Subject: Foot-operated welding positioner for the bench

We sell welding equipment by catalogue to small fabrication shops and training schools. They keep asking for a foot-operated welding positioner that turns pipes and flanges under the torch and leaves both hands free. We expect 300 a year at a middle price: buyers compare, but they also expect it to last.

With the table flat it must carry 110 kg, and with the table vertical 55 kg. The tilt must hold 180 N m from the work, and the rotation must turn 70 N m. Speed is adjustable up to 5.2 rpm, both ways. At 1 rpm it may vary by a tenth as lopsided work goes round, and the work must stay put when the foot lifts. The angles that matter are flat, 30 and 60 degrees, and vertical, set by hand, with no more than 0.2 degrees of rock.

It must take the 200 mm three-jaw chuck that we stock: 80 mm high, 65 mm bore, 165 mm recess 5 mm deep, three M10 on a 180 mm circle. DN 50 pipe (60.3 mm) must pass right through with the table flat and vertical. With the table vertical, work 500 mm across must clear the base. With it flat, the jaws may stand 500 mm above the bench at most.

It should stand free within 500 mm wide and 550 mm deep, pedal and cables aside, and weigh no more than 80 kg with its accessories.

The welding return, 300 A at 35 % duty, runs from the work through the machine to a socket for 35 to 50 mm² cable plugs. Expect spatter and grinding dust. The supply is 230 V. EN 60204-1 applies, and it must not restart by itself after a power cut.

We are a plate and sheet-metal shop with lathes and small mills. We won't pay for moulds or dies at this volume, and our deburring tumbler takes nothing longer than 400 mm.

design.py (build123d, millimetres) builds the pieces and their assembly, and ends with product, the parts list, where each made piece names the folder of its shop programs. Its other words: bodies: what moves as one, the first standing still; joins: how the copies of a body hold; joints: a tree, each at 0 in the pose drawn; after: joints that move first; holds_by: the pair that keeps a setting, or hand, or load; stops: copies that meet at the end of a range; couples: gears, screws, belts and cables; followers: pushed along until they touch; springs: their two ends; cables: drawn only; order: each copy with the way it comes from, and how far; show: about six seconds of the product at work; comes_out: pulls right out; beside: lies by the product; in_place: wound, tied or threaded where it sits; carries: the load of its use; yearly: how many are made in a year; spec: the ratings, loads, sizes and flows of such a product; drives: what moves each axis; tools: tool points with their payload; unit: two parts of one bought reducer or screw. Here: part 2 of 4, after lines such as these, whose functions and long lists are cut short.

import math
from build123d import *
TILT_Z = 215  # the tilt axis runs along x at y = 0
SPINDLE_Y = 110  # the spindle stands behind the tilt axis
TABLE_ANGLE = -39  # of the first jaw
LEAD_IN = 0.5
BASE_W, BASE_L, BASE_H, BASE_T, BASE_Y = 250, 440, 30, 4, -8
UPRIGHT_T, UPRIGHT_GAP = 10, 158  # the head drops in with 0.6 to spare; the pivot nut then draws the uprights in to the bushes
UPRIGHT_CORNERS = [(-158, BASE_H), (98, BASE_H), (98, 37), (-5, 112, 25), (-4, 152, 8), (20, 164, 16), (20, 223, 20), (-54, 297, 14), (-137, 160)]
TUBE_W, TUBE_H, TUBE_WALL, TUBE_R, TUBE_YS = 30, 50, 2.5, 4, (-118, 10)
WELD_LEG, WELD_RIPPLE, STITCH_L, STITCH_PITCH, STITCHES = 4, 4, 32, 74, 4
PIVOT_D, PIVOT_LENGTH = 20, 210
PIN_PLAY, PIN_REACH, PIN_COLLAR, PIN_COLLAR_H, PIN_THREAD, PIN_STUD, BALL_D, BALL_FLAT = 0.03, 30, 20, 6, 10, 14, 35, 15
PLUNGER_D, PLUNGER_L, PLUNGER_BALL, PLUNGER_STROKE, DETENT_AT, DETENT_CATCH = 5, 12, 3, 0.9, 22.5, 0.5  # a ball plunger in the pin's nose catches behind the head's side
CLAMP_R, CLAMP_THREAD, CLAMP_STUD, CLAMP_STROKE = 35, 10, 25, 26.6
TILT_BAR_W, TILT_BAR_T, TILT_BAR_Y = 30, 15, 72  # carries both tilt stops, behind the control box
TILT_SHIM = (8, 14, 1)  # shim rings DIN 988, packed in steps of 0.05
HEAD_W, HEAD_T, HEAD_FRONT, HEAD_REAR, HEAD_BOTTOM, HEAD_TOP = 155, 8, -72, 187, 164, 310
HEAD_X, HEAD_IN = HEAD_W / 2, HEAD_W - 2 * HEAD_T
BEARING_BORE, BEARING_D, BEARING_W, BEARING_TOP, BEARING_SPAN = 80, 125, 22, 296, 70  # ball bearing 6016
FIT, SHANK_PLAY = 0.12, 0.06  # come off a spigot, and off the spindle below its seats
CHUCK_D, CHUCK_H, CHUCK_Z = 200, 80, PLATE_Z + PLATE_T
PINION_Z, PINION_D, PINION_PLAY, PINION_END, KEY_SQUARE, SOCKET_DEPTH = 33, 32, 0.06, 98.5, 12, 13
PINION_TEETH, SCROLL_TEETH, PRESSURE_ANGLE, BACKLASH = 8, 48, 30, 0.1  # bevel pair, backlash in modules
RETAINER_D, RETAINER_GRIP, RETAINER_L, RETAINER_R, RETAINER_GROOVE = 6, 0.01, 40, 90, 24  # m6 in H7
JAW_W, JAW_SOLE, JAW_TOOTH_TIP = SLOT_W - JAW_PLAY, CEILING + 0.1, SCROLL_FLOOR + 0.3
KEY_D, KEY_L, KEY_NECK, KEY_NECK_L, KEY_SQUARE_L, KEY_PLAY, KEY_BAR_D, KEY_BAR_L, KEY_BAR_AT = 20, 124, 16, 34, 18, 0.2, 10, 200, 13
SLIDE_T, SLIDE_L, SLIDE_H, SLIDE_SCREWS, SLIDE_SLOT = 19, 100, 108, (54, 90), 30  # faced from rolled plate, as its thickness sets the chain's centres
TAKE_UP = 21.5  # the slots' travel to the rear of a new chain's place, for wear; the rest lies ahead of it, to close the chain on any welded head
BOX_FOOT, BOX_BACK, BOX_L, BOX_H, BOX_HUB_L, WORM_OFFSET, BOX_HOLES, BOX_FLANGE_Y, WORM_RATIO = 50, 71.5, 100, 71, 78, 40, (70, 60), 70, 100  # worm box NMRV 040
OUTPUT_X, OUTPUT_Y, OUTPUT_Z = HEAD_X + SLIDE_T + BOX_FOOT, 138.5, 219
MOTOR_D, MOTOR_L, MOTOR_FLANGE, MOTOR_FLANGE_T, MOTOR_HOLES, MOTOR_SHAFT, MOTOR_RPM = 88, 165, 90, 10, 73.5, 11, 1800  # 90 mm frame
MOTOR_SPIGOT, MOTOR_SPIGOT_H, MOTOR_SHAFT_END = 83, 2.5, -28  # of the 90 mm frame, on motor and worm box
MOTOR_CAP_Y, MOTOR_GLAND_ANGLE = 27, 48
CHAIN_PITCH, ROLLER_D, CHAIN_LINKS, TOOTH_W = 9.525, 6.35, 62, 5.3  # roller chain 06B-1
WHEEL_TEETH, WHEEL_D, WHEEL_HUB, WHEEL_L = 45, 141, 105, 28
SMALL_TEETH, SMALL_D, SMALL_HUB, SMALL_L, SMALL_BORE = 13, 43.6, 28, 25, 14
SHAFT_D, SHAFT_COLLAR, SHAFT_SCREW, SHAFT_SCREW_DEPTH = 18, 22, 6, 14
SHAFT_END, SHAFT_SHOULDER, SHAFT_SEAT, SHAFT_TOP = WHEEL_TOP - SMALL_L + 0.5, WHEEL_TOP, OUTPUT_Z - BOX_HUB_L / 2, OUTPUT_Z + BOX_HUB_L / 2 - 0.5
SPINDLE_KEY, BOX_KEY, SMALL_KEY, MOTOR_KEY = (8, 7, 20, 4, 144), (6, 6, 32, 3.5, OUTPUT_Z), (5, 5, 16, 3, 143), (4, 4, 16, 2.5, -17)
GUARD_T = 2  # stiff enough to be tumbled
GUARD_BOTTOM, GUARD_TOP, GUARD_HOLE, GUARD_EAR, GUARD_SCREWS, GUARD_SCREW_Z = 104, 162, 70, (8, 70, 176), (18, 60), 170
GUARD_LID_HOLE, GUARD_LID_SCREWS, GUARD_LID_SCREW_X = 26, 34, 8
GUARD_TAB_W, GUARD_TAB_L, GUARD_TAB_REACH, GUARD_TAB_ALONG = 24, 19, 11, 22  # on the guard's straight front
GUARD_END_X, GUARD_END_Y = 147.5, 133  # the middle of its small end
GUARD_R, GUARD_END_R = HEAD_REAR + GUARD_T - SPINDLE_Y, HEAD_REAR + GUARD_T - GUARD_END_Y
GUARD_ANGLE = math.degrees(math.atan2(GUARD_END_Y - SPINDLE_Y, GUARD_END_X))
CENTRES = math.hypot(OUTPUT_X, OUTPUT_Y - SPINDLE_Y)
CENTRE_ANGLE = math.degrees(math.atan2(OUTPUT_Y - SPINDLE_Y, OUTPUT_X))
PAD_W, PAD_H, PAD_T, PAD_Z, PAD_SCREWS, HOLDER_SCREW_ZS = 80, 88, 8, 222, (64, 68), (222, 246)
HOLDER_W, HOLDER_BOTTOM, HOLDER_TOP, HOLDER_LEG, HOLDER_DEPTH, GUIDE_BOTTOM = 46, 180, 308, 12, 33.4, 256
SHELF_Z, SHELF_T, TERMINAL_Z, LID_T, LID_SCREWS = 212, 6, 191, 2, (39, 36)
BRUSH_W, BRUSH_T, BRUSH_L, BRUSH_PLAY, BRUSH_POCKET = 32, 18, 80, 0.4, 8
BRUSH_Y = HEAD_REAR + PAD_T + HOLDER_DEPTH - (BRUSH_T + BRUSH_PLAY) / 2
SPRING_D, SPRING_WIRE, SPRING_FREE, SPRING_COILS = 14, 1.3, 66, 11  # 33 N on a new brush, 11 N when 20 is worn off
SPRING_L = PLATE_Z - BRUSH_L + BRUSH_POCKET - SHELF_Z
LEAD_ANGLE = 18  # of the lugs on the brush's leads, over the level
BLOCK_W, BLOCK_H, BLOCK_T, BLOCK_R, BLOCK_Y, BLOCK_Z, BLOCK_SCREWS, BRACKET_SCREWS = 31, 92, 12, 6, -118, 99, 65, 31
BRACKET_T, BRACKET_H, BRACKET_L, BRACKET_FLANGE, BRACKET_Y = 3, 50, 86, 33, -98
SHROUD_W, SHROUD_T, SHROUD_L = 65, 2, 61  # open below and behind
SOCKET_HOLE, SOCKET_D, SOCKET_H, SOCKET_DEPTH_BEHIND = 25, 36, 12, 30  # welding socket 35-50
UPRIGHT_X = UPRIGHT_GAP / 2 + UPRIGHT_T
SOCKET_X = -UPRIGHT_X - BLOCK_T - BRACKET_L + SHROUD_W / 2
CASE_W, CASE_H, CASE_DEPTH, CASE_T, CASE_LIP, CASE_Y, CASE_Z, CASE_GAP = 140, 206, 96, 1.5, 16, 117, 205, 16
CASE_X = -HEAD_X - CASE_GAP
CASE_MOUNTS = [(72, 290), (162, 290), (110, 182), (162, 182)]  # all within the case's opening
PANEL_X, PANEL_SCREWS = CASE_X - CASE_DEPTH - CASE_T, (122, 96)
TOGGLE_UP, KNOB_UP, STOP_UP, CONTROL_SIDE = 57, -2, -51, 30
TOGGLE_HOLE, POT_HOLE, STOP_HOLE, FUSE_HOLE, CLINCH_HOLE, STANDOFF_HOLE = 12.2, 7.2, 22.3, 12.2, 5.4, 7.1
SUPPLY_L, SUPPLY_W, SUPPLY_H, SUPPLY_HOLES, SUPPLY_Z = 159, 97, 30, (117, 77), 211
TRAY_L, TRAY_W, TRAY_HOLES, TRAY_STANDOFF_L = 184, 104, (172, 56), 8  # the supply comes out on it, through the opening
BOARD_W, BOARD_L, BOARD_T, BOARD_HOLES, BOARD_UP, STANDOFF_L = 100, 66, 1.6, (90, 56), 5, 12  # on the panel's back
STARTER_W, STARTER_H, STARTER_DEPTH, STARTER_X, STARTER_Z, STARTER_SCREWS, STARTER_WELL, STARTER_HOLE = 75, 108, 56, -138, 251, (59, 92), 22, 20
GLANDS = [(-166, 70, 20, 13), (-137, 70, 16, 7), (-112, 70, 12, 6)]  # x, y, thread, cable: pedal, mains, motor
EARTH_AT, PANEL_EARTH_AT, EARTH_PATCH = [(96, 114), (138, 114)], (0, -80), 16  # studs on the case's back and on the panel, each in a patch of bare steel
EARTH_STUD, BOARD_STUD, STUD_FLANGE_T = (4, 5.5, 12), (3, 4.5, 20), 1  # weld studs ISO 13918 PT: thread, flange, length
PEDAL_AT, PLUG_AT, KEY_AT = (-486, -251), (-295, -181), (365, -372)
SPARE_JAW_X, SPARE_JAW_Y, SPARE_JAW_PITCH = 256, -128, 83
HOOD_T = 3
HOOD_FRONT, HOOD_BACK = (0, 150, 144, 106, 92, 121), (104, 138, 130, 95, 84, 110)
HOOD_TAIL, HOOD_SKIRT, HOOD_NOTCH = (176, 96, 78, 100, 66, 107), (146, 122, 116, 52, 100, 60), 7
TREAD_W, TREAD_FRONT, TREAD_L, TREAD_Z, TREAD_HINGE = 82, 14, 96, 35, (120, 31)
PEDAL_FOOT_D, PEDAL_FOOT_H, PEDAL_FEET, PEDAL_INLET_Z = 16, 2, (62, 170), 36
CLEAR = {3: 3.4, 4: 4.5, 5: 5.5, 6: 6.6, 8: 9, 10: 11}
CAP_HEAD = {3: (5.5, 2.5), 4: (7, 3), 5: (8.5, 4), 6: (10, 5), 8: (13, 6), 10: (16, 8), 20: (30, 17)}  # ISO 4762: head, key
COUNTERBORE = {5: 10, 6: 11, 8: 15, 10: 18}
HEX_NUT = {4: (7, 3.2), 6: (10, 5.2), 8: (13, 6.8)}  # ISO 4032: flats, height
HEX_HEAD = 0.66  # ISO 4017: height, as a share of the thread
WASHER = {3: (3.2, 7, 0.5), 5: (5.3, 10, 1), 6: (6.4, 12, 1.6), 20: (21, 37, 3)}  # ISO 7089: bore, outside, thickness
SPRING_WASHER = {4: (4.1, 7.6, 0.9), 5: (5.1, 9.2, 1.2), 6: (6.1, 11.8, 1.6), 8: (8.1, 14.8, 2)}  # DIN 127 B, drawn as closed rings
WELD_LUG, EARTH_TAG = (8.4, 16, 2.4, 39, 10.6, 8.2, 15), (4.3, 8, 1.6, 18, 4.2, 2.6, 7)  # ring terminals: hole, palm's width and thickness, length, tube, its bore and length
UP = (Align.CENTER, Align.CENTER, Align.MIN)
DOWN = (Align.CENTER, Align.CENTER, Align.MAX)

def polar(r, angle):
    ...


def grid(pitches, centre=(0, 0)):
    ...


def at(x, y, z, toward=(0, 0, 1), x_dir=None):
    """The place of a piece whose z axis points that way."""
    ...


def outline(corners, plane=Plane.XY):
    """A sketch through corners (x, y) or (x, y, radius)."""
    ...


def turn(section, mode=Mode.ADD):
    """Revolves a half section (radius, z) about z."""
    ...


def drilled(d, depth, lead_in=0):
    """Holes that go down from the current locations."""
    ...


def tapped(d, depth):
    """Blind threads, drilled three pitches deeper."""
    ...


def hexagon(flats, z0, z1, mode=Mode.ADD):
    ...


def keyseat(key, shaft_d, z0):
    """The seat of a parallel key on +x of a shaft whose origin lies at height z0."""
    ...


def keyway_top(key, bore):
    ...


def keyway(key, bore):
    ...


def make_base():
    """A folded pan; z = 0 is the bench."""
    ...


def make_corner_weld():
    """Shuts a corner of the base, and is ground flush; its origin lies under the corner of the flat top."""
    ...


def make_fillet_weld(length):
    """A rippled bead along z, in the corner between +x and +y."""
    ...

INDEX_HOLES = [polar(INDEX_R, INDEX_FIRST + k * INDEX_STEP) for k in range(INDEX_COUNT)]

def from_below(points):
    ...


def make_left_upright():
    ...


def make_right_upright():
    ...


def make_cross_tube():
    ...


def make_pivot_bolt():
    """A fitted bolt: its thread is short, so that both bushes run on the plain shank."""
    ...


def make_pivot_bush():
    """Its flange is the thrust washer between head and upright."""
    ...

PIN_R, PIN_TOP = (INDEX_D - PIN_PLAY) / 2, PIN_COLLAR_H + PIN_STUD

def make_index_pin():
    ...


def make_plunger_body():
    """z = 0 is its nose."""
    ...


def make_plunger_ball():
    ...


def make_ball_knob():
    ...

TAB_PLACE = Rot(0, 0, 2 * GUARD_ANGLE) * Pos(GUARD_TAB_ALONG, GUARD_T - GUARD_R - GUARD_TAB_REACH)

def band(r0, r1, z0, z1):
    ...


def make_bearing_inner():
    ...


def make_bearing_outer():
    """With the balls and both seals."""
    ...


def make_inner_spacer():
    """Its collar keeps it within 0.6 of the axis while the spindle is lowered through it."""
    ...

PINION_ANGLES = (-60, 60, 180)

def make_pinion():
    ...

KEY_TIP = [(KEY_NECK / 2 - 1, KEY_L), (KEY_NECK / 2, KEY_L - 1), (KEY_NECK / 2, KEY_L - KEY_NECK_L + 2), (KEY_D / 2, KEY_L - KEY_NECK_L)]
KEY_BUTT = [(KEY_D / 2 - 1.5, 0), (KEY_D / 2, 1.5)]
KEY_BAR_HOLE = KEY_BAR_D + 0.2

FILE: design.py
def make_key_shank():
    flats = KEY_SQUARE - KEY_PLAY
    with BuildPart() as shank:
        turn([(0, 0), *KEY_BUTT, *KEY_TIP[::-1], (0, KEY_L)])
        with BuildSketch(Plane.XY.offset(KEY_L - KEY_SQUARE_L)):
            Circle(KEY_D)
            Rectangle(flats, flats, mode=Mode.SUBTRACT)
        extrude(amount=KEY_SQUARE_L, mode=Mode.SUBTRACT)
        with Locations(at(KEY_D, 0, KEY_BAR_AT, (1, 0, 0))):
            drilled(KEY_BAR_HOLE, 2 * KEY_D)
        with from_below([(0, 0)]):
            drilled(6, KEY_BAR_AT)
    return shank.part


def make_key_bar():
    with BuildPart() as bar:
        Cylinder(KEY_BAR_D / 2, KEY_BAR_L)
        chamfer(bar.edges().filter_by(GeomType.CIRCLE), 1)
    return bar.part


# ================================================================ drive
def pitch_radius(teeth):
    return CHAIN_PITCH / 2 / math.sin(math.pi / teeth)


def sprocket_gap(teeth, d):
    """ISO 606 tooth gap about +x: tip, middle and foot of its upper flank, and its floor."""
    seat, flank, half = 0.51 * ROLLER_D, 0.12 * ROLLER_D * (teeth + 2), math.radians(62 - 45 / teeth)
    r, rim = pitch_radius(teeth), d / 2 + 0.3
    foot, (fx, fy) = [(r - s * math.cos(half), s * math.sin(half)) for s in (seat, seat + flank)]
    far = math.hypot(fx, fy)
    tip = polar(rim, math.degrees(math.atan2(fy, fx) - math.acos((far**2 + rim**2 - flank**2) / (2 * far * rim))))
    way = (math.atan2(foot[1] - fy, foot[0] - fx) + math.atan2(tip[1] - fy, tip[0] - fx)) / 2
    return tip, (fx + flank * math.cos(way), fy + flank * math.sin(way)), foot, (r - seat, 0)


def sprocket_teeth(teeth, d):
    tip, middle, foot, floor = sprocket_gap(teeth, d)
    with BuildSketch() as gap:
        with BuildLine():
            for side in (1, -1):
                ThreePointArc(*[(x, side * y) for x, y in (tip, middle, foot)])
            ThreePointArc(foot, floor, (foot[0], -foot[1]))
            Polyline(tip, (d / 2 + 2, tip[1]), (d / 2 + 2, -tip[1]), (tip[0], -tip[1]))
        make_face()
    with BuildSketch() as gaps:
        with PolarLocations(0, teeth):
            add(gap.sketch)
    extrude(gaps.sketch, TOOTH_W / 2, both=True, mode=Mode.SUBTRACT)


def sprocket_rim(d):
    """The teeth narrow to their tips; the hub lies on +z."""
    return [(d / 2 - 4.5, -TOOTH_W / 2), (d / 2, 1.2 - TOOTH_W / 2), (d / 2, TOOTH_W / 2 - 1.2), (d / 2 - 4.5, TOOTH_W / 2)]


WHEEL_END, WHEEL_BORE = WHEEL_L - TOOTH_W / 2, BEARING_BORE + FIT
WHEEL_HUB_SIDE = [(WHEEL_HUB / 2 - 1, WHEEL_END), (WHEEL_HUB / 2, WHEEL_END - 1), (WHEEL_HUB / 2, TOOTH_W / 2)]
WHEEL_INSIDE = [(WHEEL_BORE / 2 + 1, -TOOTH_W / 2), (WHEEL_BORE / 2, 1 - TOOTH_W / 2), (WHEEL_BORE / 2, WHEEL_END)]


def make_spindle_sprocket():
    with BuildPart() as sprocket:
        turn([*sprocket_rim(WHEEL_D), *WHEEL_HUB_SIDE[::-1], *WHEEL_INSIDE[::-1]])
        sprocket_teeth(WHEEL_TEETH, WHEEL_D)
        keyway(SPINDLE_KEY, BEARING_BORE)
    return sprocket.part


def make_drive_sprocket():
    end = SMALL_L - TOOTH_W / 2
    with BuildPart() as sprocket:
        turn([(SMALL_BORE / 2, LEAD_IN - TOOTH_W / 2), (SMALL_BORE / 2 + LEAD_IN, -TOOTH_W / 2), *sprocket_rim(SMALL_D), (SMALL_HUB / 2, TOOTH_W / 2), (SMALL_HUB / 2, end), (SMALL_BORE / 2, end)])
        sprocket_teeth(SMALL_TEETH, SMALL_D)
        keyway(SMALL_KEY, SMALL_BORE)
    return sprocket.part


def chain_pins():
    """Clockwise round the spindle's sprocket at the origin and the small one on +x."""
    r1, r2 = pitch_radius(WHEEL_TEETH), pitch_radius(SMALL_TEETH)
    a = math.degrees(math.asin((r1 - r2) / CENTRES))
    run, wrap = CENTRES * math.cos(math.radians(a)) / CHAIN_PITCH, SMALL_TEETH * (0.5 - a / 180)
    phase = (TABLE_ANGLE - CENTRE_ANGLE - 90 + a) * WHEEL_TEETH / 360 % 1
    pins = []
    for s in (k - phase for k in range(1, CHAIN_LINKS + 1)):
        if s < run:
            pins.append(Vector(polar(r1, 90 - a)) + Vector(polar(s * CHAIN_PITCH, -a)))
        elif s < run + wrap:
            pins.append(Vector(CENTRES, 0) + Vector(polar(r2, 90 - a - (s - run) * 360 / SMALL_TEETH)))
        elif s < 2 * run + wrap:
            pins.append(Vector(CENTRES, 0) + Vector(polar(r2, a - 90)) - Vector(polar((s - run - wrap) * CHAIN_PITCH, a)))
        else:
            pins.append(Vector(polar(r1, 90 - a + (CHAIN_LINKS - s) * 360 / WHEEL_TEETH)))
    return pins


FARTHEST_PIN = max(chain_pins(), key=lambda p: p.X)
OUTPUT_ANGLE = CENTRE_ANGLE + math.degrees(math.atan2(FARTHEST_PIN.Y, FARTHEST_PIN.X - CENTRES))


def make_chain():
    pins = chain_pins()
    links = [Location((p + q) / 2, (0, 0, math.degrees(math.atan2(q.Y - p.Y, q.X - p.X)))) for p, q in zip(pins, pins[1:] + pins[:1])]
    with BuildPart() as chain:
        for places, z, thick in ((links[::2], 3.56, 1.4), (links[1::2], 4.84, 1.05)):
            with BuildSketch(Plane.XY.offset(z), Plane.XY.offset(-z)):
                with Locations(*places):
                    SlotCenterToCenter(CHAIN_PITCH, 8.26)
            extrude(amount=thick / 2, both=True)
        with Locations(*pins):
            Cylinder(ROLLER_D / 2, 11.6)
    return chain.part


# The output shaft's origin is its collar's upper face.
SHAFT_R, SEAT_R = (SHAFT_D - 0.02) / 2, (SMALL_BORE - 0.02) / 2
SHAFT_UPPER = [(SHAFT_R - 1, SHAFT_TOP - SHAFT_SEAT), (SHAFT_R, SHAFT_TOP - SHAFT_SEAT - 1), (SHAFT_R, 0), (SHAFT_COLLAR / 2, 0)]
SHAFT_LOWER = [(r, z - SHAFT_SEAT) for r, z in ((SEAT_R - LEAD_IN, SHAFT_END), (SEAT_R, SHAFT_END + LEAD_IN), (SEAT_R, SHAFT_SHOULDER), (SHAFT_COLLAR / 2, SHAFT_SHOULDER))]
SMALL_SCREW, SMALL_SCREW_DEPTH = 5, 11


def make_output_shaft():
    with BuildPart() as shaft:
        turn([(0, SHAFT_END - SHAFT_SEAT), *SHAFT_LOWER, *SHAFT_UPPER[::-1], (0, SHAFT_TOP - SHAFT_SEAT)])
        keyseat(BOX_KEY, SHAFT_D, SHAFT_SEAT)
        keyseat(SMALL_KEY, SMALL_BORE, SHAFT_SEAT)
        with Locations((0, 0, SHAFT_TOP - SHAFT_SEAT)):
            tapped(SHAFT_SCREW, SHAFT_SCREW_DEPTH)
        with Locations(at(0, 0, SHAFT_END - SHAFT_SEAT, (0, 0, -1))):
            tapped(SMALL_SCREW, SMALL_SCREW_DEPTH)
    return shaft.part


def make_key(key):
    with BuildPart() as part:
        with BuildSketch():
            SlotOverall(key[2], key[0], rotation=90)
        extrude(amount=key[1])
    return part.part


SLIDE_SINK, FOOT_SINK, FOOT_T = 6.5, 7, 6
SLIDE_EDGE_HOLES = [(k * GUARD_LID_SCREWS / 2, -SLIDE_H / 2, GUARD_LID_SCREW_X) for k in (-1, 1)]
SLIDE_WALL = (SLIDE_H - SLIDE_SCREWS[1] - CLEAR[6]) / 2  # under the lower slots


def make_slide_plate():
    """Carries the worm box; its slots let the chain be tensioned."""
    with BuildPart() as plate:
        Box(SLIDE_L, SLIDE_H, SLIDE_T, align=UP)
        for width, z in ((CLEAR[6], 0), (COUNTERBORE[6], SLIDE_T - SLIDE_SINK)):
            with BuildSketch(Plane.XY.offset(z)):
                with Locations(*grid(SLIDE_SCREWS)):
                    SlotCenterToCenter(SLIDE_SLOT, width)
            extrude(amount=SLIDE_T, mode=Mode.SUBTRACT)
        with from_below(grid(BOX_HOLES)):
            drilled(CLEAR[6], SLIDE_T)
            drilled(COUNTERBORE[6], FOOT_SINK)
        with Locations(*[at(*p, (0, -1, 0)) for p in SLIDE_EDGE_HOLES]):
            drilled(4, SLIDE_WALL + 1)
    return plate.part


BOX_POCKET = (BOX_H - BOX_HOLES[1] + HEX_NUT[6][0]) / 2 + 0.3  # its floor keeps the foot's nuts from turning


def along_worm(y):
    """On the worm's axis, looking toward the motor."""
    return at(WORM_OFFSET, y, 0, (0, -1, 0))


def make_worm_box_case():
    """Die-cast case about the output axis; its foot is on -x, the motor on -y."""
    length, middle = BOX_FOOT + BOX_BACK, (BOX_BACK - BOX_FOOT) / 2
    with BuildPart() as case:
        with BuildSketch():
            with Locations((middle, 0)):
                RectangleRounded(length, BOX_L, 4)
        extrude(amount=BOX_H / 2, both=True)
        for side in (1, -1):
            face = Plane.XY.offset(side * BOX_H / 2)
            with BuildSketch(face):  # pockets between the feet, the rims and the bearing boss
                with Locations((middle, 0)):
                    RectangleRounded(length - 2 * FOOT_T, BOX_L - 8, 3)
                Circle(41, mode=Mode.SUBTRACT)
                with Locations((52, 0)):
                    Rectangle(3, BOX_L, mode=Mode.SUBTRACT)
                with Locations((52, 22), (52, -22)):
                    Rectangle(40, 3, mode=Mode.SUBTRACT)
            extrude(amount=-side * BOX_POCKET, mode=Mode.SUBTRACT)
            with Locations(at(0, 0, side * BOX_H / 2, (0, 0, side))):
                Cylinder(30, 2.5, align=UP)
                with PolarLocations(37.5, 4):
                    Cylinder(6, 10, align=DOWN)
                    drilled(6, 8)
                with PolarLocations(35, 4, 45):
                    drilled(6, 3)
                with Locations((0, 0, 2.5)):
                    drilled(42, 1.5)
        with BuildSketch(Plane.YZ.offset(BOX_BACK)):  # cooling fins on the worm's side
            with GridLocations(0, 9, 1, 5):
                Rectangle(BOX_L + 2, 6)
            with GridLocations(0, BOX_H, 1, 2):
                Rectangle(BOX_L - 44, 22)
            with Locations((-16, 0)):
                Circle(10, mode=Mode.SUBTRACT)
        extrude(amount=-6, mode=Mode.SUBTRACT)
        for y in (BOX_L / 2, -BOX_L / 2):  # and across both ends
            with Locations((-20, y, 0)):
                with Locations(*[(0, 0, 9 * k) for k in range(-2, 3)]):
                    Box(42, 10, 6, mode=Mode.SUBTRACT)
        with Locations(at(BOX_BACK, -16, 0, (1, 0, 0))):  # oil plug
            Cylinder(6.5, 2, align=UP)
            with Locations((0, 0, 2)):
                drilled(5, 3)
        with Locations(*[at(x, y, z, (way, 0, 0)) for x, way in ((-BOX_FOOT, -1), (BOX_BACK, 1)) for y, z in grid(BOX_HOLES)]):
            drilled(6.5, FOOT_T + 0.5)
        with Locations(along_worm(-BOX_L / 2)):
            Cone(29, 40, BOX_FLANGE_Y - BOX_L / 2 - MOTOR_FLANGE_T, align=UP)
        with BuildSketch(Plane(along_worm(MOTOR_FLANGE_T - BOX_FLANGE_Y))):
            RectangleRounded(MOTOR_FLANGE, MOTOR_FLANGE, 7)
            with Locations(*grid((MOTOR_HOLES, MOTOR_HOLES))):
                Circle(CLEAR[6] / 2, mode=Mode.SUBTRACT)
        extrude(amount=MOTOR_FLANGE_T)
        with Locations(along_worm(-BOX_FLANGE_Y)):
            drilled(MOTOR_SPIGOT, MOTOR_SPIGOT_H + LEAD_IN, LEAD_IN)
            drilled(18.1, 12)
        with Locations(along_worm(11.9 - BOX_FLANGE_Y)):
            drilled(20.1, BOX_FLANGE_Y + 28.2)
        Cylinder(33, 24, mode=Mode.SUBTRACT)
        Cylinder(15.05, 2 * BOX_H, mode=Mode.SUBTRACT)
    return case.part


def make_worm_wheel():
    with BuildPart() as wheel:
        Cylinder(15, BOX_HUB_L)
        Cylinder(31.4, 23.8)
        Cylinder(SHAFT_D / 2, BOX_HUB_L, mode=Mode.SUBTRACT)
        keyway(BOX_KEY, SHAFT_D)
    return wheel.part


# Worm and motor: z points away from the worm box, from the face of its flange.
def make_worm():
    with BuildPart() as worm:
        turn([(0, -5), (9, -5), (9, -12), (10, -12), (10, -42), (8.5, -42), (8.5, -98), (10, -98), (10, -BOX_FLANGE_Y - 40), (0, -BOX_FLANGE_Y - 40)])
        with Locations((0, 0, -5)):
            drilled(MOTOR_SHAFT, 25, LEAD_IN)
            Box(keyway_top(MOTOR_KEY, MOTOR_SHAFT), MOTOR_KEY[0], 25, align=(Align.MIN, Align.CENTER, Align.MAX), mode=Mode.SUBTRACT)
    return worm.part


MOTOR_GLAND = Rot(0, 0, MOTOR_GLAND_ANGLE) * at(0, MOTOR_D / 2, MOTOR_L - MOTOR_CAP_Y + 3, (0, 1, 0))


def make_motor_stator():
    r, spigot = MOTOR_D / 2, (MOTOR_SPIGOT - 0.04) / 2
    with BuildPart() as stator:
        with BuildSketch():
            RectangleRounded(MOTOR_FLANGE, MOTOR_FLANGE, 7)
            with Locations(*grid((MOTOR_HOLES, MOTOR_HOLES))):
                Circle(CLEAR[6] / 2, mode=Mode.SUBTRACT)
        extrude(amount=MOTOR_FLANGE_T)
        seams = [p for z in (28, MOTOR_L - 42) for p in ((r, z - 0.4), (r - 0.4, z), (r, z + 0.4))]  # between the end shields and the magnet tube
        turn([(0, -MOTOR_SPIGOT_H), (spigot, -MOTOR_SPIGOT_H), (spigot, 0), (r, 0), *seams, (r, MOTOR_L, 2), (0, MOTOR_L)])
        with Locations((35, 0, MOTOR_L), (-35, 0, MOTOR_L)):  # tie screws
            drilled(10, 3)
        with Locations((35, 0, MOTOR_L - 3), (-35, 0, MOTOR_L - 3)):
            Cylinder(4, 2, align=UP)
        with Locations(*[at(0, side * (r - 3), MOTOR_L - MOTOR_CAP_Y, (0, side, 0)) for side in (1, -1)]):  # brush caps
            Cylinder(11, 5, align=UP)
            with Locations((0, 0, 5)):
                drilled(16, 1)
                Box(2, 14, 2.5, align=DOWN, mode=Mode.SUBTRACT)
        turn([(0, -3), (6.05, -3), (6.05, 14), (28, 14), (28, 148), (6.05, 148), (6.05, 158.1), (0, 158.1)], Mode.SUBTRACT)
        with Locations(MOTOR_GLAND):
            drilled(10, 18)
    return stator.part


def make_motor_rotor():
    """Shaft, armature and commutator."""
    with BuildPart() as rotor:
        turn([(0, -3), (6, -3), (6, 14.1), (9, 14.1), (9, 22), (22, 22), (27, 34), (27, 112), (22, 124), (13, 124), (13, 147.9), (6, 147.9), (6, 158), (0, 158)])
        turn(band(0, (MOTOR_SHAFT - 0.02) / 2, MOTOR_SHAFT_END, 0))
        keyseat(MOTOR_KEY, MOTOR_SHAFT, 0)
    return rotor.part


def guard_outline(inset):
    """About the spindle: two arcs and their tangents."""
    end = Vector(GUARD_END_X, GUARD_END_Y - SPINDLE_Y)
    r1, r2, front = GUARD_R - inset, GUARD_END_R - inset, 2 * GUARD_ANGLE - 90
    with BuildSketch(Plane.XY.offset(0)) as sketch:
        with BuildLine():
            ThreePointArc((0, r1), polar(r1, GUARD_ANGLE + 180), polar(r1, front))
            Line(polar(r1, front), end + polar(r2, front))
            ThreePointArc(end + polar(r2, front), end + polar(r2, GUARD_ANGLE), end + (0, r2))
            Line(end + (0, r2), (0, r1))
        make_face()
    return sketch.sketch


GUARD_H = GUARD_TOP - GUARD_BOTTOM - GUARD_T


def make_guard_band():
    floor = GUARD_BOTTOM + GUARD_T
    with BuildPart() as band:
        extrude(guard_outline(0) - guard_outline(GUARD_T), GUARD_H)
        with BuildSketch(Plane.XZ.offset(-GUARD_R)):
            add(outline([(GUARD_EAR[0], GUARD_H), (GUARD_EAR[1], GUARD_H), (GUARD_EAR[1], GUARD_EAR[2] - floor, 3), (GUARD_EAR[0], GUARD_EAR[2] - floor, 3)]))
            with Locations(*[(x, GUARD_SCREW_Z - floor) for x in GUARD_SCREWS]):
                Circle(CLEAR[5] / 2, mode=Mode.SUBTRACT)
        extrude(amount=GUARD_T)
    return band.part


def make_guard_floor():
    with BuildPart() as floor:
        extrude(guard_outline(0), GUARD_T)
        Hole(GUARD_HOLE / 2)
    return floor.part


GUARD_TAB_T, GUARD_LID_Z = HEAD_BOTTOM - GUARD_TOP, OUTPUT_Z - SLIDE_H / 2 - GUARD_T
GUARD_LID_HOLES = [(HEAD_X + z, OUTPUT_Y - SPINDLE_Y + x) for x, _, z in SLIDE_EDGE_HOLES]


def make_guard_tab():
    """Holds the guard's front to the head's floor."""
    with BuildPart() as tab:
        with BuildSketch():
            with Locations((0, GUARD_TAB_REACH)):
                RectangleRounded(GUARD_TAB_W, GUARD_TAB_L, 2, align=(Align.CENTER, Align.MAX))
            Circle(CLEAR[5] / 2, mode=Mode.SUBTRACT)
        extrude(amount=GUARD_TAB_T)
    return tab.part


def make_guard_lid():
    """Closes the guard under the worm box. It moves with the slide plate, so it is longer than the guard by the slots' travel."""
    end, r, front = Vector(GUARD_END_X, GUARD_END_Y - SPINDLE_Y), GUARD_END_R, 2 * GUARD_ANGLE - 90
    back, forward = Vector(0, SLIDE_SLOT - TAKE_UP), Vector(0, -TAKE_UP)
    with BuildPart() as lid:
        with BuildSketch():
            with BuildLine():
                RadiusArc(end + back + (0, r), end + back + (r, 0), r)
                Line(end + back + (r, 0), end + forward + (r, 0))
                RadiusArc(end + forward + (r, 0), end + forward + polar(r, front), r)
                Polyline(end + forward + polar(r, front), forward + polar(GUARD_R, front), back + (0, GUARD_R), end + back + (0, r))
            make_face()
            split(bisect_by=Plane.YZ.offset(HEAD_X + 0.5))
            with Locations((OUTPUT_X, OUTPUT_Y - SPINDLE_Y)):
                Circle(GUARD_LID_HOLE / 2, mode=Mode.SUBTRACT)
            with Locations(*GUARD_LID_HOLES):
                Circle(CLEAR[4] / 2, mode=Mode.SUBTRACT)
        extrude(amount=GUARD_T)
    return lid.part


# ================================================================ welding current
# Pad, holder and lid lie flat on the head's rear: x is the machine's -x, y its height, z its y.
HOLDER_HOLES = [(0, z - PAD_Z) for z in HOLDER_SCREW_ZS]
PAD_SINK = 5
LID_Y = (GUIDE_BOTTOM + HOLDER_TOP) / 2 - PAD_Z
LID_HOLES = grid(LID_SCREWS, (0, LID_Y))
CHANNEL_W, CHANNEL_FLOOR = BRUSH_W + BRUSH_PLAY, HOLDER_DEPTH - BRUSH_T - BRUSH_PLAY
SPRING_HEIGHT = BRUSH_Y - HEAD_REAR - PAD_T


def make_brush_pad():
    """Insulates the brush from the head; the holder's screws are sunk clear of the steel."""
    with BuildPart() as pad:
        with BuildSketch():
            RectangleRounded(PAD_W, PAD_H, 4)
        extrude(amount=PAD_T)
        with from_below(grid(PAD_SCREWS) + HOLDER_HOLES):
            drilled(CLEAR[5], PAD_T)
        with from_below(HOLDER_HOLES):
            drilled(COUNTERBORE[5], PAD_SINK)
    return pad.part


def make_brush_holder():
    with BuildPart() as holder:
        for z0, z1, depth in ((HOLDER_BOTTOM, HOLDER_TOP, HOLDER_LEG), (GUIDE_BOTTOM, HOLDER_TOP, HOLDER_DEPTH), (SHELF_Z - SHELF_T, SHELF_Z, HOLDER_DEPTH)):
            with Locations((0, (z0 + z1) / 2 - PAD_Z)):
                Box(HOLDER_W, z1 - z0, depth, align=UP)
        with Locations((0, LID_Y, CHANNEL_FLOOR)):
            Box(CHANNEL_W, HOLDER_TOP - GUIDE_BOTTOM, HOLDER_DEPTH, align=UP, mode=Mode.SUBTRACT)
        with Locations(*[(x, y, HOLDER_LEG) for x, y in HOLDER_HOLES]):
            drilled(5, HOLDER_LEG)
        with Locations((0, TERMINAL_Z - PAD_Z, HOLDER_LEG)):
            drilled(8, HOLDER_LEG)
        with Locations(*[(x, y, HOLDER_DEPTH) for x, y in LID_HOLES]):
            tapped(3, 8)
        with Locations(at(0, SHELF_Z - SHELF_T - PAD_Z, SPRING_HEIGHT, (0, -1, 0))):
            drilled(6, SHELF_T)
    return holder.part


def make_brush_lid():
    with BuildPart() as lid:
        with BuildSketch():
            RectangleRounded(HOLDER_W, HOLDER_TOP - GUIDE_BOTTOM, 1)
            with Locations(*grid(LID_SCREWS)):
                Circle(CLEAR[3] / 2, mode=Mode.SUBTRACT)
        extrude(amount=LID_T)
    return lid.part


def make_brush():
    """z = 0 is its running face, grooved to clear the dust."""
    with BuildPart() as brush:
        Box(BRUSH_W, BRUSH_T, BRUSH_L, align=DOWN)
        with GridLocations(BRUSH_W / 3, 0, 2, 1):
            Box(1.5, BRUSH_T, 2, align=DOWN, mode=Mode.SUBTRACT)
        with Locations((0, 0, -BRUSH_L)):
            Cylinder(SPRING_D / 2 + 0.3, BRUSH_POCKET, align=UP, mode=Mode.SUBTRACT)
    return brush.part


def make_brush_spring():
    with BuildPart() as spring:
        with BuildSketch():
            Circle(SPRING_D / 2)
            Circle(SPRING_D / 2 - SPRING_WIRE, mode=Mode.SUBTRACT)
        extrude(amount=SPRING_L)
    return spring.part


def make_ring_terminal(hole, width, thick, length, tube, bore, barrel):
    """The wire leaves on +x."""
    end = length - width / 2
    with BuildPart() as lug:
        with BuildSketch():
            Circle(width / 2)
            Rectangle(width / 2, width, align=(Align.MIN, Align.CENTER))
            Circle(hole / 2, mode=Mode.SUBTRACT)
        extrude(amount=thick)
        for x, across, high in ((width / 2, width, thick), (end - barrel, tube, tube), (end, tube, tube)):
            with BuildSketch(Plane.YZ.offset(x)):
                with Locations((0, high / 2)):
                    RectangleRounded(across, high, 0.45 * high)
        loft(ruled=True)
        with Locations(at(end, 0, tube / 2, (1, 0, 0))):
            drilled(bore, barrel)
    return lug.part


BLOCK_SINK = 5.5


def make_socket_block():
    """Insulates the socket's bracket from the stand."""
    with BuildPart() as block:
        with BuildSketch():
            RectangleRounded(BLOCK_W, BLOCK_H, BLOCK_R)
        extrude(amount=BLOCK_T)
        with Locations((0, 0, BLOCK_T)):
            with GridLocations(0, BLOCK_SCREWS, 1, 2):
                drilled(CLEAR[5], BLOCK_T)
                drilled(COUNTERBORE[5], BLOCK_SINK)
            with GridLocations(0, BRACKET_SCREWS, 1, 2):
                drilled(5, BLOCK_T)
    return block.part


BRACKET_SOCKET, BRACKET_SCREW_Y = SHROUD_W / 2 - BRACKET_L, BLOCK_Y - BRACKET_Y


def make_socket_bracket():
    """Its origin is the outer corner of the bend."""
    t = BRACKET_T
    with BuildPart() as bracket:
        extrude(outline([(-BRACKET_L, 0), (-BRACKET_L, -t), (-t, -t, t), (-t, -BRACKET_FLANGE), (0, -BRACKET_FLANGE), (0, 0, 2 * t)]), BRACKET_H / 2, both=True)
        with Locations(at(BRACKET_SOCKET, 0, 0, (0, 1, 0))):
            drilled(SOCKET_HOLE, t)
        with Locations(*[at(0, BRACKET_SCREW_Y, k * BRACKET_SCREWS / 2, (1, 0, 0)) for k in (-1, 1)]):
            drilled(CLEAR[5], t)
    return bracket.part


def make_socket_shroud():
    """z = 0 is its top."""
    a, t = SHROUD_W / 2, SHROUD_T
    half = [(a - t, -t, t), (a - t, -BRACKET_H), (a, -BRACKET_H), (a, 0, 2 * t)]
    with BuildPart() as shroud:
        extrude(outline(half + [(-c[0], *c[1:]) for c in half[::-1]], Plane.XZ), -SHROUD_L)
    return shroud.part


def make_socket_body():
    """Front insulator, whose neck passes through the bracket."""
    r, neck = SOCKET_D / 2, SOCKET_HOLE / 2 - 0.1
    with BuildPart() as body:
        turn([(9, SOCKET_H), (r - 1, SOCKET_H, 2), (r, 0), (neck, 0), (neck, -22), (9, -22)])
    return body.part


def make_socket_contact():
    with BuildPart() as contact:
        turn([(6.5, SOCKET_H - 1), (9, SOCKET_H - 1), (9, -SOCKET_DEPTH_BEHIND), (4, -SOCKET_DEPTH_BEHIND), (4, -SOCKET_DEPTH_BEHIND - 12), (0, -SOCKET_DEPTH_BEHIND - 12), (0, -16), (6.5, -16)])
        with Locations((0, 6.5, SOCKET_H - 1)):
            Box(4.5, 3, 14, align=DOWN, mode=Mode.SUBTRACT)
    return contact.part


# ================================================================ control box; its origin is the middle of its back
CASE_WALL_H = CASE_H - 2 * CASE_T
PANEL_HOLES = [(i * PANEL_SCREWS[0] / 2, j * PANEL_SCREWS[1]) for i in (-1, 1) for j in (-1, 0, 1)]
STARTER_HOLES = grid(STARTER_SCREWS, (STARTER_X, STARTER_Z))

# diameter, then y and z on the back or x and z on the rear wall
BACK_HOLES = [(CLEAR[6], *p) for p in CASE_MOUNTS] + [(STANDOFF_HOLE, *p) for p in grid(TRAY_HOLES[::-1], (CASE_Y, SUPPLY_Z))]
REAR_HOLES = [(CLINCH_HOLE, *p) for p in STARTER_HOLES] + [(STARTER_HOLE, STARTER_X, STARTER_Z)]


def make_case():
    a, t, x = CASE_W / 2, CASE_T, -CASE_DEPTH
    half = [(0, a, 2 * t), (x, a, 2 * t), (x, a - CASE_LIP), (x + t, a - CASE_LIP), (x + t, a - t, t), (-t, a - t, t)]
    with BuildPart() as case:
        extrude(outline(half + [(c[0], -c[1], *c[2:]) for c in half[::-1]]), CASE_WALL_H / 2, both=True)
        for d, y, z in BACK_HOLES:
            with Locations(at(0, y - CASE_Y, z - CASE_Z, (1, 0, 0))):
                drilled(d, t)
        for d, hole_x, z in REAR_HOLES:
            with Locations(at(hole_x - CASE_X, a, z - CASE_Z, (0, 1, 0))):
                drilled(d, t)
        with Locations(*[at(x, y, z, (-1, 0, 0)) for y, z in PANEL_HOLES]):
            drilled(CLINCH_HOLE, t)
    return case.part


def case_end(holes):
    with BuildPart() as end:
        with BuildSketch():
            RectangleRounded(CASE_DEPTH, CASE_W, 2 * CASE_T, align=(Align.MAX, Align.CENTER))
            for x, y, d in holes:
                with Locations((x - CASE_X, y - CASE_Y)):
                    Circle(d / 2, mode=Mode.SUBTRACT)
        extrude(amount=CASE_T)
    return end.part


def make_case_top():
    return case_end([])


def make_case_floor():
    return case_end([(x, y, thread + 0.3) for x, y, thread, _ in GLANDS])


TOGGLES = [(-CONTROL_SIDE, TOGGLE_UP), (CONTROL_SIDE, TOGGLE_UP)]
KNOB_AT, STOP_AT, FUSE_AT = (0, KNOB_UP), (CONTROL_SIDE, STOP_UP), (-CONTROL_SIDE, STOP_UP)


def make_panel():
    with BuildPart() as panel:
        with BuildSketch():
            RectangleRounded(CASE_W, CASE_H, 2)
            for d, places in ((CLEAR[4], PANEL_HOLES), (TOGGLE_HOLE, TOGGLES), (POT_HOLE, [KNOB_AT]), (STOP_HOLE, [STOP_AT]), (FUSE_HOLE, [FUSE_AT])):
                with Locations(*places):
                    Circle(d / 2, mode=Mode.SUBTRACT)
        extrude(amount=CASE_T)
    return panel.part


def make_speed_board():
    with BuildPart() as board:
        with BuildSketch():
            Rectangle(BOARD_W, BOARD_L)
            with Locations(*grid(BOARD_HOLES)):
                Circle(3.2 / 2, mode=Mode.SUBTRACT)
        extrude(amount=BOARD_T)
    return board.part


def make_supply_tray():
    with BuildPart() as tray:
        with BuildSketch():
            RectangleRounded(TRAY_L, TRAY_W, 4)
            for d, pitches in ((CLEAR[3], SUPPLY_HOLES), (CLEAR[4], TRAY_HOLES)):
                with Locations(*grid(pitches)):
                    Circle(d / 2, mode=Mode.SUBTRACT)
        extrude(amount=CASE_T)
    return tray.part


def make_supply():
    """Its terminals lie on +x."""
    with BuildPart() as supply:
        Box(SUPPLY_L, SUPPLY_W, SUPPLY_H, align=UP)
        with Locations((SUPPLY_L / 2, 0, 8)):
            Box(17, SUPPLY_W, SUPPLY_H, align=(Align.MAX, Align.CENTER, Align.MIN), mode=Mode.SUBTRACT)
        with Locations((SUPPLY_L / 2 - 9, 0, 8)):
            with GridLocations(0, 9.5, 1, 7):
                Box(12, 8, 8, align=UP)
        with Locations((-8.5, 0, SUPPLY_H)):
            with GridLocations(0, 10, 1, 8):
                Box(120, 4, 1, align=DOWN, mode=Mode.SUBTRACT)
        with from_below(grid(SUPPLY_HOLES)):
            drilled(3, 5)
    return supply.part


# Panel parts: z = 0 is the panel's outer face.
def make_toggle():
    with BuildPart() as toggle:
        with Locations((0, 0, -CASE_T)):
            Box(19, 29, 20, align=DOWN)
            Cylinder(6, 11, align=UP)
        with Locations((0, 0, -CASE_T - 20)):
            with GridLocations(10.5, 9.5, 2, 3):
                Box(4.8, 0.8, 8, align=DOWN)
    return toggle.part


def make_toggle_boot():
    """The sealing boot over the lever is also the switch's nut."""
    with BuildPart() as boot:
        hexagon(17, 0, 5)
        turn([(0, 5), (8, 5), (7, 11), (3.5, 15), (3.5, 30, 3), (0, 30)])
        Cylinder(6, 10, align=UP, mode=Mode.SUBTRACT)
    return boot.part


def make_potentiometer():
    with BuildPart() as pot:
        turn([(0, -CASE_T - 9), (8.5, -CASE_T - 9), (8.5, -CASE_T), (3.5, -CASE_T), (3.5, 5), (3, 5), (3, 14), (0, 14)])
        with Locations((0, -8, -CASE_T - 3)):
            with GridLocations(5, 0, 3, 1):
                Box(2.5, 12, 0.6)
    return pot.part


def make_knob():
    with BuildPart() as knob:
        turn([(6.5, 0.5), (13, 0.5), (13, 3), (11.5, 4), (10.5, 18, 1), (0, 18), (0, 14), (3, 14), (3, 5.5), (6.5, 5.5)])
        with Locations((0, 0, 5)):
            with PolarLocations(12.5, 8):
                Cylinder(2.8, 14, align=UP, mode=Mode.SUBTRACT)
        with Locations(Rot(0, 0, 67.5) * Pos(7, 0, 18)):  # pointer
            Box(8, 1.2, 0.6, align=DOWN, mode=Mode.SUBTRACT)
    return knob.part


def make_stop_body():
    with BuildPart() as body:
        turn([(0, -14), (11, -14), (11, 0.8), (14.5, 0.8), (14.5, 11, 1), (0, 11)])
    return body.part


def make_stop_contacts():
    with BuildPart() as contacts:
        with Locations((0, 0, -14)):
            Box(29, 36, 30, align=DOWN)
    return contacts.part


def make_stop_head():
    with BuildPart() as head:
        turn([(0, 11), (12.5, 11), (12.5, 19), (18, 21), (18, 29, 2), (0, 31)])
    return head.part


def make_fuse_holder():
    with BuildPart() as holder:
        turn([(0, -34), (2, -34), (2, -28), (5, -28), (5, -10), (6, -10), (6, 0), (7.5, 0), (7.5, 3), (6, 3), (6, 9, 1), (0, 9)])
        with Locations((0, 0, 9)):
            Box(1.2, 9, 1.5, align=DOWN, mode=Mode.SUBTRACT)
    return holder.part


def make_starter_case():
    with BuildPart() as case:
        with BuildSketch():
            RectangleRounded(STARTER_W, STARTER_H, 5)
        extrude(amount=STARTER_DEPTH)
        fillet(case.edges().group_by(Axis.Z)[-1], 2)
        with Locations((0, 0, STARTER_DEPTH)):
            with GridLocations(*STARTER_SCREWS, 2, 2):
                drilled(8, STARTER_WELL)
                drilled(CLEAR[4], STARTER_DEPTH)
            with GridLocations(0, 80, 1, 2):
                Box(34, 6, 1, align=DOWN, mode=Mode.SUBTRACT)
        with BuildSketch(Plane.XY.offset(10)):  # the seam between its floor and its hood
            RectangleRounded(STARTER_W + 2, STARTER_H + 2, 6)
            RectangleRounded(STARTER_W - 1, STARTER_H - 1, 4.5, mode=Mode.SUBTRACT)
        extrude(amount=0.6, mode=Mode.SUBTRACT)
        with Locations(*[at(0, side * STARTER_H / 2, 24, (0, side, 0)) for side in (1, -1)]):  # knock-outs
            drilled(20, 1)
        Cylinder(STARTER_HOLE / 2 - 0.2, 2 * CASE_T, align=DOWN)  # its inlet lines the hole in the wall
        Cylinder(STARTER_HOLE / 2 - 2, 50, mode=Mode.SUBTRACT)
    return case.part


def make_starter_bezel():
    with BuildPart() as bezel:
        with BuildSketch():
            RectangleRounded(42, 62, 4)
        extrude(amount=6, taper=15)
    return bezel.part


def make_starter_button(height):
    with BuildPart() as button:
        Box(26, 20, height, align=UP)
        fillet(button.edges().group_by(Axis.Z)[-1], 2)
    return button.part


def make_gland(thread, cable):
    """z = 0 seats on the wall; the thread points to -z."""
    with BuildPart() as gland:
        hexagon(thread + 3, 0, 4)
        turn([(0, -7), (thread / 2, -7), (thread / 2, 7), (0, 7)])
        hexagon(thread + 2, 7, 14)
        turn([(0, 14), (thread / 2 + 0.8, 14), (thread / 2 + 0.8, 18, 2), (0, 18)])
        Hole(cable / 2 + 0.1)
    return gland.part


# ================================================================ pedal and plug
def hood_section(row, y=None, inset=0):
    y0, floor, shoulder, knee, top, height = row
    half = [(floor / 2 - inset, -inset), (shoulder / 2 - inset, knee - inset / 2, 3), (top / 2 - inset / 3, height - inset, 6)]
    return outline(half + [(-c[0], *c[1:]) for c in half[::-1]], Plane.XZ.offset(-(y0 if y is None else y)))


HOOD_SCREWS = [at(side * (HOOD_SKIRT[4] / 2 - 3), HOOD_BACK[0] + 8, HOOD_SKIRT[5]) for side in (1, -1)] + [at(side * 32, HOOD_TAIL[0], HOOD_SKIRT[5] + 6, (0, 1, 0)) for side in (1, -1)]


def make_pedal_hood():
    step, t = HOOD_BACK[0], HOOD_T
    with BuildPart() as hood:
        loft([hood_section(HOOD_FRONT), hood_section(HOOD_BACK)])
        for row in (HOOD_TAIL, HOOD_SKIRT):
            extrude(hood_section(row), row[0] - step + 1, dir=(0, -1, 0))
        with Locations(*[(side * (HOOD_TAIL[4] / 2 + 8), step, HOOD_TAIL[5] - 4) for side in (1, -1)]):  # notches behind the shoulders
            Box(22, HOOD_NOTCH, 20, align=(Align.CENTER, Align.MIN, Align.MIN), mode=Mode.SUBTRACT)
        loft([hood_section(HOOD_FRONT, inset=t), hood_section(HOOD_BACK, step - t, t)], mode=Mode.SUBTRACT)
        extrude(hood_section(HOOD_SKIRT, HOOD_SKIRT[0] - t, t), HOOD_SKIRT[0] - step + t, dir=(0, -1, 0), mode=Mode.SUBTRACT)
        extrude(hood_section(HOOD_TAIL, HOOD_TAIL[0] - t, t), HOOD_TAIL[0] - step - t, dir=(0, -1, 0), mode=Mode.SUBTRACT)
        with Locations((0, HOOD_SKIRT[0], 0)):  # the switch housing shows under the tail
            Box(100, 50, HOOD_SKIRT[3], align=(Align.CENTER, Align.MIN, Align.MIN), mode=Mode.SUBTRACT)
            Box(TREAD_W, 10, HOOD_SKIRT[3], align=UP, mode=Mode.SUBTRACT)
        with Locations(*[(side * 66, 45, 0) for side in (1, -1)]):  # ribs
            Box(4, 3, 97, align=UP)
        with Locations(*HOOD_SCREWS):
            drilled(4, t + 1)
            Cylinder(4, 3, align=UP, mode=Mode.SUBTRACT)
    return hood.part


PEDAL_INLET = at(0, HOOD_TAIL[0] + 2, PEDAL_INLET_Z, (0, 1, 0))


def make_pedal_base():
    with BuildPart() as base:
        with BuildSketch(Plane.XY.offset(PEDAL_FOOT_H)):
            with Locations((0, TREAD_FRONT - 2)):
                RectangleRounded(TREAD_W, 192, 8, align=(Align.CENTER, Align.MIN))
            with Locations((0, 192)):
                RectangleRounded(TREAD_W + 16, 36, 6)
            with Locations((0, TREAD_FRONT + 10), (40, 196), (-40, 196)):
                Circle(3, mode=Mode.SUBTRACT)
        extrude(amount=6 - PEDAL_FOOT_H)
        chamfer(base.edges().group_by(Axis.Z)[-1], 1)
        with Locations((0, TREAD_HINGE[0] - 8, 6)):
            Box(TREAD_W, HOOD_TAIL[0] - TREAD_HINGE[0] + 10, HOOD_SKIRT[3] - 6, align=(Align.CENTER, Align.MIN, Align.MIN))
        with Locations((0, *TREAD_HINGE)):
            Box(40.4, 26, 24, mode=Mode.SUBTRACT)
            Cylinder(3, 50, rotation=(0, 90, 0))
        with Locations(PEDAL_INLET):
            drilled(GLANDS[0][2], 12)
    return base.part


def make_pedal_treadle():
    with BuildPart() as treadle:
        with BuildSketch(Plane.XY.offset(TREAD_Z)):
            with Locations((0, TREAD_FRONT)):
                RectangleRounded(TREAD_W, TREAD_L, 9, align=(Align.CENTER, Align.MIN))
                SlotOverall(22, 14, mode=Mode.SUBTRACT)
        extrude(amount=-8)
        with BuildSketch(Plane.XY.offset(TREAD_Z)):  # herringbone ribs
            for side in (1, -1):
                with Locations(*[(side * 21, TREAD_FRONT + 18 + 9 * k) for k in range(8)]):
                    Rectangle(38, 3.5, rotation=-side * 35)
        extrude(amount=2)
        with Locations((0, *TREAD_HINGE)):
            Cylinder(7, 40, rotation=(0, 90, 0))
            Box(40, 14, 8, align=(Align.CENTER, Align.MAX, Align.CENTER))
            Cylinder(3.05, 40, rotation=(0, 90, 0), mode=Mode.SUBTRACT)
    return treadle.part


def make_plug():
    """Angled CEE 7/7 plug; the pins point to +z, the cord leaves on +y."""
    with BuildPart() as plug:
        turn([(0, 0), (18, 0), (18, -18), (13, -34, 6), (0, -34)])
        with Locations(at(0, 8, -25, (0, 1, 0))):
            Cone(8.5, 5, 42, align=UP)
        with GridLocations(19, 0, 2, 1):
            Cylinder(2.4, 19, align=UP)
        with GridLocations(0, 36, 1, 2):
            Box(5, 4, 16, align=DOWN, mode=Mode.SUBTRACT)
    return plug.part


# ================================================================ fasteners
def make_cap_screw(d, length):
    head, key = CAP_HEAD[d]
    with BuildPart() as screw:
        turn([(0, -length), (0.4 * d, -length), (d / 2, 0.1 * d - length), (d / 2, 0), (head / 2, 0), (head / 2, 0.9 * d), (head / 2 - 0.1 * d, d), (0, d)])
        hexagon(key, 0.45 * d, d, Mode.SUBTRACT)
    return screw.part


def make_button_screw(d, length):
    with BuildPart() as screw:
        turn([(0, -length), (0.4 * d, -length), (d / 2, 0.1 * d - length), (d / 2, 0), (0.95 * d, 0), (0.95 * d, 0.1 * d), (0.75 * d, 0.36 * d), (0.4 * d, 0.55 * d), (0, 0.55 * d)])
        hexagon(0.6 * d, 0.2 * d, d, Mode.SUBTRACT)
    return screw.part


def make_hex_bolt(d, length):
    with BuildPart() as bolt:
        turn([(0, -length), (0.4 * d, -length), (d / 2, 0.1 * d - length), (d / 2, 0), (0, 0)])
        hexagon(HEX_NUT[d][0], 0, HEX_HEAD * d)
    return bolt.part


def make_set_screw(d, length):
    with BuildPart() as screw:
        turn([(0, -length), (d / 3, -length), (d / 2, d / 6 - length), (d / 2, 0), (0, 0)])
        hexagon(d / 2, -d / 2, 0, Mode.SUBTRACT)
    return screw.part


def make_nut(d, flats, height, collar=0):
    with BuildPart() as nut:
        hexagon(flats, 0, height)
        if collar:
            turn([(0, height), (0.47 * flats, height), (0.4 * flats, height + collar), (0, height + collar)])
        Hole(d / 2)
    return nut.part


def make_ring(bore, d, height):
    with BuildPart() as ring:
        Cylinder(d / 2, height, align=UP)
        Hole(bore / 2)
    return ring.part


def make_retaining_pin():
    """Holds a pinion in the chuck; the faceplate shuts it in."""
    with BuildPart() as pin:
        Cylinder((RETAINER_D + RETAINER_GRIP) / 2, RETAINER_L, align=UP)
        with from_below([(0, 0)]):
            tapped(4, 6)
    return pin.part


def make_weld_stud(d, flange, length):
    with BuildPart() as stud:
        Cylinder(flange / 2, STUD_FLANGE_T, align=UP)
        Cylinder(d / 2, length, align=UP)
    return stud.part


def make_toothed_washer():
    """DIN 6798 A for M6, pressed down to the height of a stud's flange; its teeth are drawn flat"""
    with BuildPart() as washer:
        Cylinder(11 / 2, STUD_FLANGE_T, align=UP)
        Hole(6.4 / 2)
        with PolarLocations(11 / 2, 12):
            Box(2.4, 0.5, 4 * STUD_FLANGE_T, mode=Mode.SUBTRACT)
    return washer.part


def make_clinch_nut():
    with BuildPart() as nut:
        turn([(2, -0.9), (CLINCH_HOLE / 2, -0.9), (CLINCH_HOLE / 2, 0), (3.95, 0), (3.95, 2), (2, 2)])
    return nut.part


# ================================================================ places
LEFT, RIGHT, FRONT, REAR, BELOW, ABOVE = (-1, 0, 0), (1, 0, 0), (0, -1, 0), (0, 1, 0), (0, 0, -1), (0, 0, 1)
PIN_Y, PIN_Z = INDEX_HOLES[0][0], TILT_Z + INDEX_HOLES[0][1]
INDEX_PIN = at(-UPRIGHT_X, PIN_Y, PIN_Z, LEFT)
PLUNGER = INDEX_PIN * at(PIN_R + DETENT_CATCH - PLUNGER_STROKE, 0, -DETENT_AT, RIGHT)
LEVER_X = -HEAD_X - CLAMP_STUD
TILT_BAR = at(-HEAD_X - TILT_BAR_T, 0, TILT_Z, RIGHT)
STITCH_YS = [UPRIGHT_CORNERS[0][0] + 1 + k * STITCH_PITCH for k in range(STITCHES)]
FOOT_WELDS = [at(-UPRIGHT_X, y, BASE_H, REAR, LEFT) for y in STITCH_YS] + [at(UPRIGHT_X, y, BASE_H, REAR, ABOVE) for y in STITCH_YS]
TUBE_WELDS = [Pos(i * UPRIGHT_GAP / 2, y + j * TUBE_W / 2, BASE_H + TUBE_R) * Rot(0, 0, a) for y in TUBE_YS for i, j, a in ((-1, 1, 0), (1, 1, 90), (1, -1, 180), (-1, -1, 270))]
CORNER_WELDS = [Pos(i * (BASE_W / 2 - 2 * BASE_T), BASE_Y + j * (BASE_L / 2 - 2 * BASE_T)) * Rot(0, 0, 90 * k) for k, (i, j) in enumerate(((1, 1), (-1, 1), (-1, -1), (1, -1)))]
TABLE = Pos(0, SPINDLE_Y, 0) * Rot(0, 0, TABLE_ANGLE)
CHUCK = TABLE * Pos(0, 0, CHUCK_Z)
OUTPUT = Pos(OUTPUT_X, OUTPUT_Y, 0) * Rot(0, 0, OUTPUT_ANGLE)
WORM_BOX = Pos(OUTPUT_X, OUTPUT_Y, OUTPUT_Z)
MOTOR = WORM_BOX * along_worm(-BOX_FLANGE_Y)
GUARD_TAB = Pos(0, SPINDLE_Y, GUARD_TOP) * TAB_PLACE
PAD = at(0, HEAD_REAR, PAD_Z, REAR, LEFT)
HOLDER = PAD * Pos(0, 0, PAD_T)
BLOCK = at(-UPRIGHT_X, BLOCK_Y, BLOCK_Z, LEFT, FRONT)
SOCKET = at(SOCKET_X, BRACKET_Y - BRACKET_T, BLOCK_Z, FRONT)
SOCKET_STUD = at(SOCKET_X, BRACKET_Y - BRACKET_T + SOCKET_DEPTH_BEHIND, BLOCK_Z, REAR, LEFT)
CASE = Pos(CASE_X, CASE_Y, CASE_Z)
CASE_FLOOR, CASE_REAR = CASE_Z - CASE_H / 2, CASE_Y + CASE_W / 2
PANEL = at(PANEL_X, CASE_Y, CASE_Z, LEFT, FRONT)
STARTER = at(STARTER_X, CASE_REAR, STARTER_Z, REAR, LEFT)
TRAY = at(CASE_X - TRAY_STANDOFF_L, CASE_Y, SUPPLY_Z, LEFT, BELOW)
BOARD_STUDS = PANEL * at(0, BOARD_UP, -CASE_T, BELOW)
BOARD = BOARD_STUDS * Pos(0, 0, STUD_FLANGE_T + STANDOFF_L)
TERMINAL = HOLDER * Pos(0, TERMINAL_Z - PAD_Z, HOLDER_LEG)
LUGS = [TERMINAL * Pos(0, 0, k * WELD_LUG[2]) * Rot(0, 0, a) for k, a in enumerate((-90, LEAD_ANGLE, 180 - LEAD_ANGLE))] + [SOCKET_STUD * Rot(0, 0, -90)]
LUG_TOPS = [place * Pos(0, 0, WELD_LUG[2]) for place in LUGS[2:]]
EARTHS = [at(CASE_X - CASE_T, y, z, LEFT, FRONT) for y, z in EARTH_AT] + [PANEL * at(*PANEL_EARTH_AT, -CASE_T, BELOW)]
# the mains earth has the first stud to itself; supply and panel are bonded from the second
TAGS = [EARTHS[stud] * Pos(0, 0, STUD_FLANGE_T + layer * EARTH_TAG[2]) * Rot(0, 0, a) for stud, layer, a in ((0, 0, 0), (1, 0, 0), (1, 1, 180), (2, 0, 180))]
TAG_TOPS = [TAGS[k] * Pos(0, 0, EARTH_TAG[2]) for k in (0, 2, 3)]
PEDAL = Pos(*PEDAL_AT, 0)
PLUG = at(PLUG_AT[0] - 12, PLUG_AT[1], 18, LEFT, ABOVE)
KEY = at(*KEY_AT, KEY_D / 2, REAR)
SPARE_JAWS = [at(SPARE_JAW_X + k * SPARE_JAW_PITCH - JAW_TOOTH_TIP, SPARE_JAW_Y, JAW_W / 2, RIGHT, FRONT) for k in range(3)]
PINIONS = [CHUCK * Rot(0, 0, a) * at(0, 0, PINION_Z, RIGHT, ABOVE) * Rot(0, 0, 180 / PINION_TEETH) for a in PINION_ANGLES]


def key_place(key, shaft_d):
    return at(shaft_d / 2 - key[3], 0, key[4], RIGHT)


if __name__ == "__main__":
    cross_tube, bush, inner_spacer, pinion = make_cross_tube(), make_pivot_bush(), make_inner_spacer(), make_pinion()
    bearing_inner, bearing_outer, toggle, boot = make_bearing_inner(), make_bearing_outer(), make_toggle(), make_toggle_boot()
    cap = {size: make_cap_screw(*size) for size in ((4, 40), (5, 10), (5, 14), (5, 16), (6, 12), (6, 20), (6, 25), (8, 16), (8, 25), (10, 20))}
    button = {size: make_button_screw(*size) for size in ((3, 4), (4, 3), (4, 6), (4, 8), (5, 8), (5, 12))}
    washer, spring_washer = [{d: make_ring(*sizes) for d, sizes in table.items()} for table in (WASHER, SPRING_WASHER)]
    nut_4, nut_6, retainer, spacer = make_nut(4, *HEX_NUT[4]), make_nut(6, *HEX_NUT[6]), make_retaining_pin(), make_ring(6.4, 12, CASE_GAP)
    lug, tag, clinch_nut, toothed_washer = make_ring_terminal(*WELD_LUG), make_ring_terminal(*EARTH_TAG), make_clinch_nut(), make_toothed_washer()
    earth_stud, board_stud, standoff, board_nut = make_weld_stud(*EARTH_STUD), make_weld_stud(*BOARD_STUD), make_ring(3.2, 6, STANDOFF_L), make_nut(3, 5.5, 2.4, 1.6)
    tray_standoff, tilt_shim, pedal_foot = make_ring(4, STANDOFF_HOLE, TRAY_STANDOFF_L), make_ring(*TILT_SHIM), make_ring(4, PEDAL_FOOT_D, PEDAL_FOOT_H)
    corner_weld, foot_weld, tube_weld = make_corner_weld(), make_fillet_weld(STITCH_L), make_fillet_weld(TUBE_H - 2 * TUBE_R)
    assembly = Compound(children=[
        Pos(0, BASE_Y, 0) * make_base(),  # Base-1
        at(-UPRIGHT_X, 0, TILT_Z, RIGHT) * make_left_upright(),  # Left upright-1
        at(UPRIGHT_GAP / 2, 0, TILT_Z, RIGHT) * make_right_upright(),  # Right upright-1
        *[Pos(0, y, BASE_H + TUBE_H / 2) * cross_tube for y in TUBE_YS],  # Cross tube
        *[place * corner_weld for place in CORNER_WELDS],  # Corner weld
        *[place * foot_weld for place in FOOT_WELDS],  # Foot weld
        *[place * tube_weld for place in TUBE_WELDS],  # Tube weld
        at(-UPRIGHT_X - WASHER[20][2], 0, TILT_Z, LEFT) * make_pivot_bolt(),  # Pivot bolt-1
        *[at(k * UPRIGHT_X, 0, TILT_Z, (k, 0, 0)) * washer[20] for k in (-1, 1)],  # Pivot washer
        at(UPRIGHT_X + WASHER[20][2], 0, TILT_Z, RIGHT) * make_nut(PIVOT_D, 30, 18, 6),  # Pivot nut-1
        INDEX_PIN * make_index_pin(),  # Index pin-1
        PLUNGER * make_plunger_body(),  # Plunger body-1
        PLUNGER * make_plunger_ball(),  # Plunger ball-1
        INDEX_PIN * Pos(0, 0, PIN_COLLAR_H) * make_ball_knob(),  # Ball knob-1
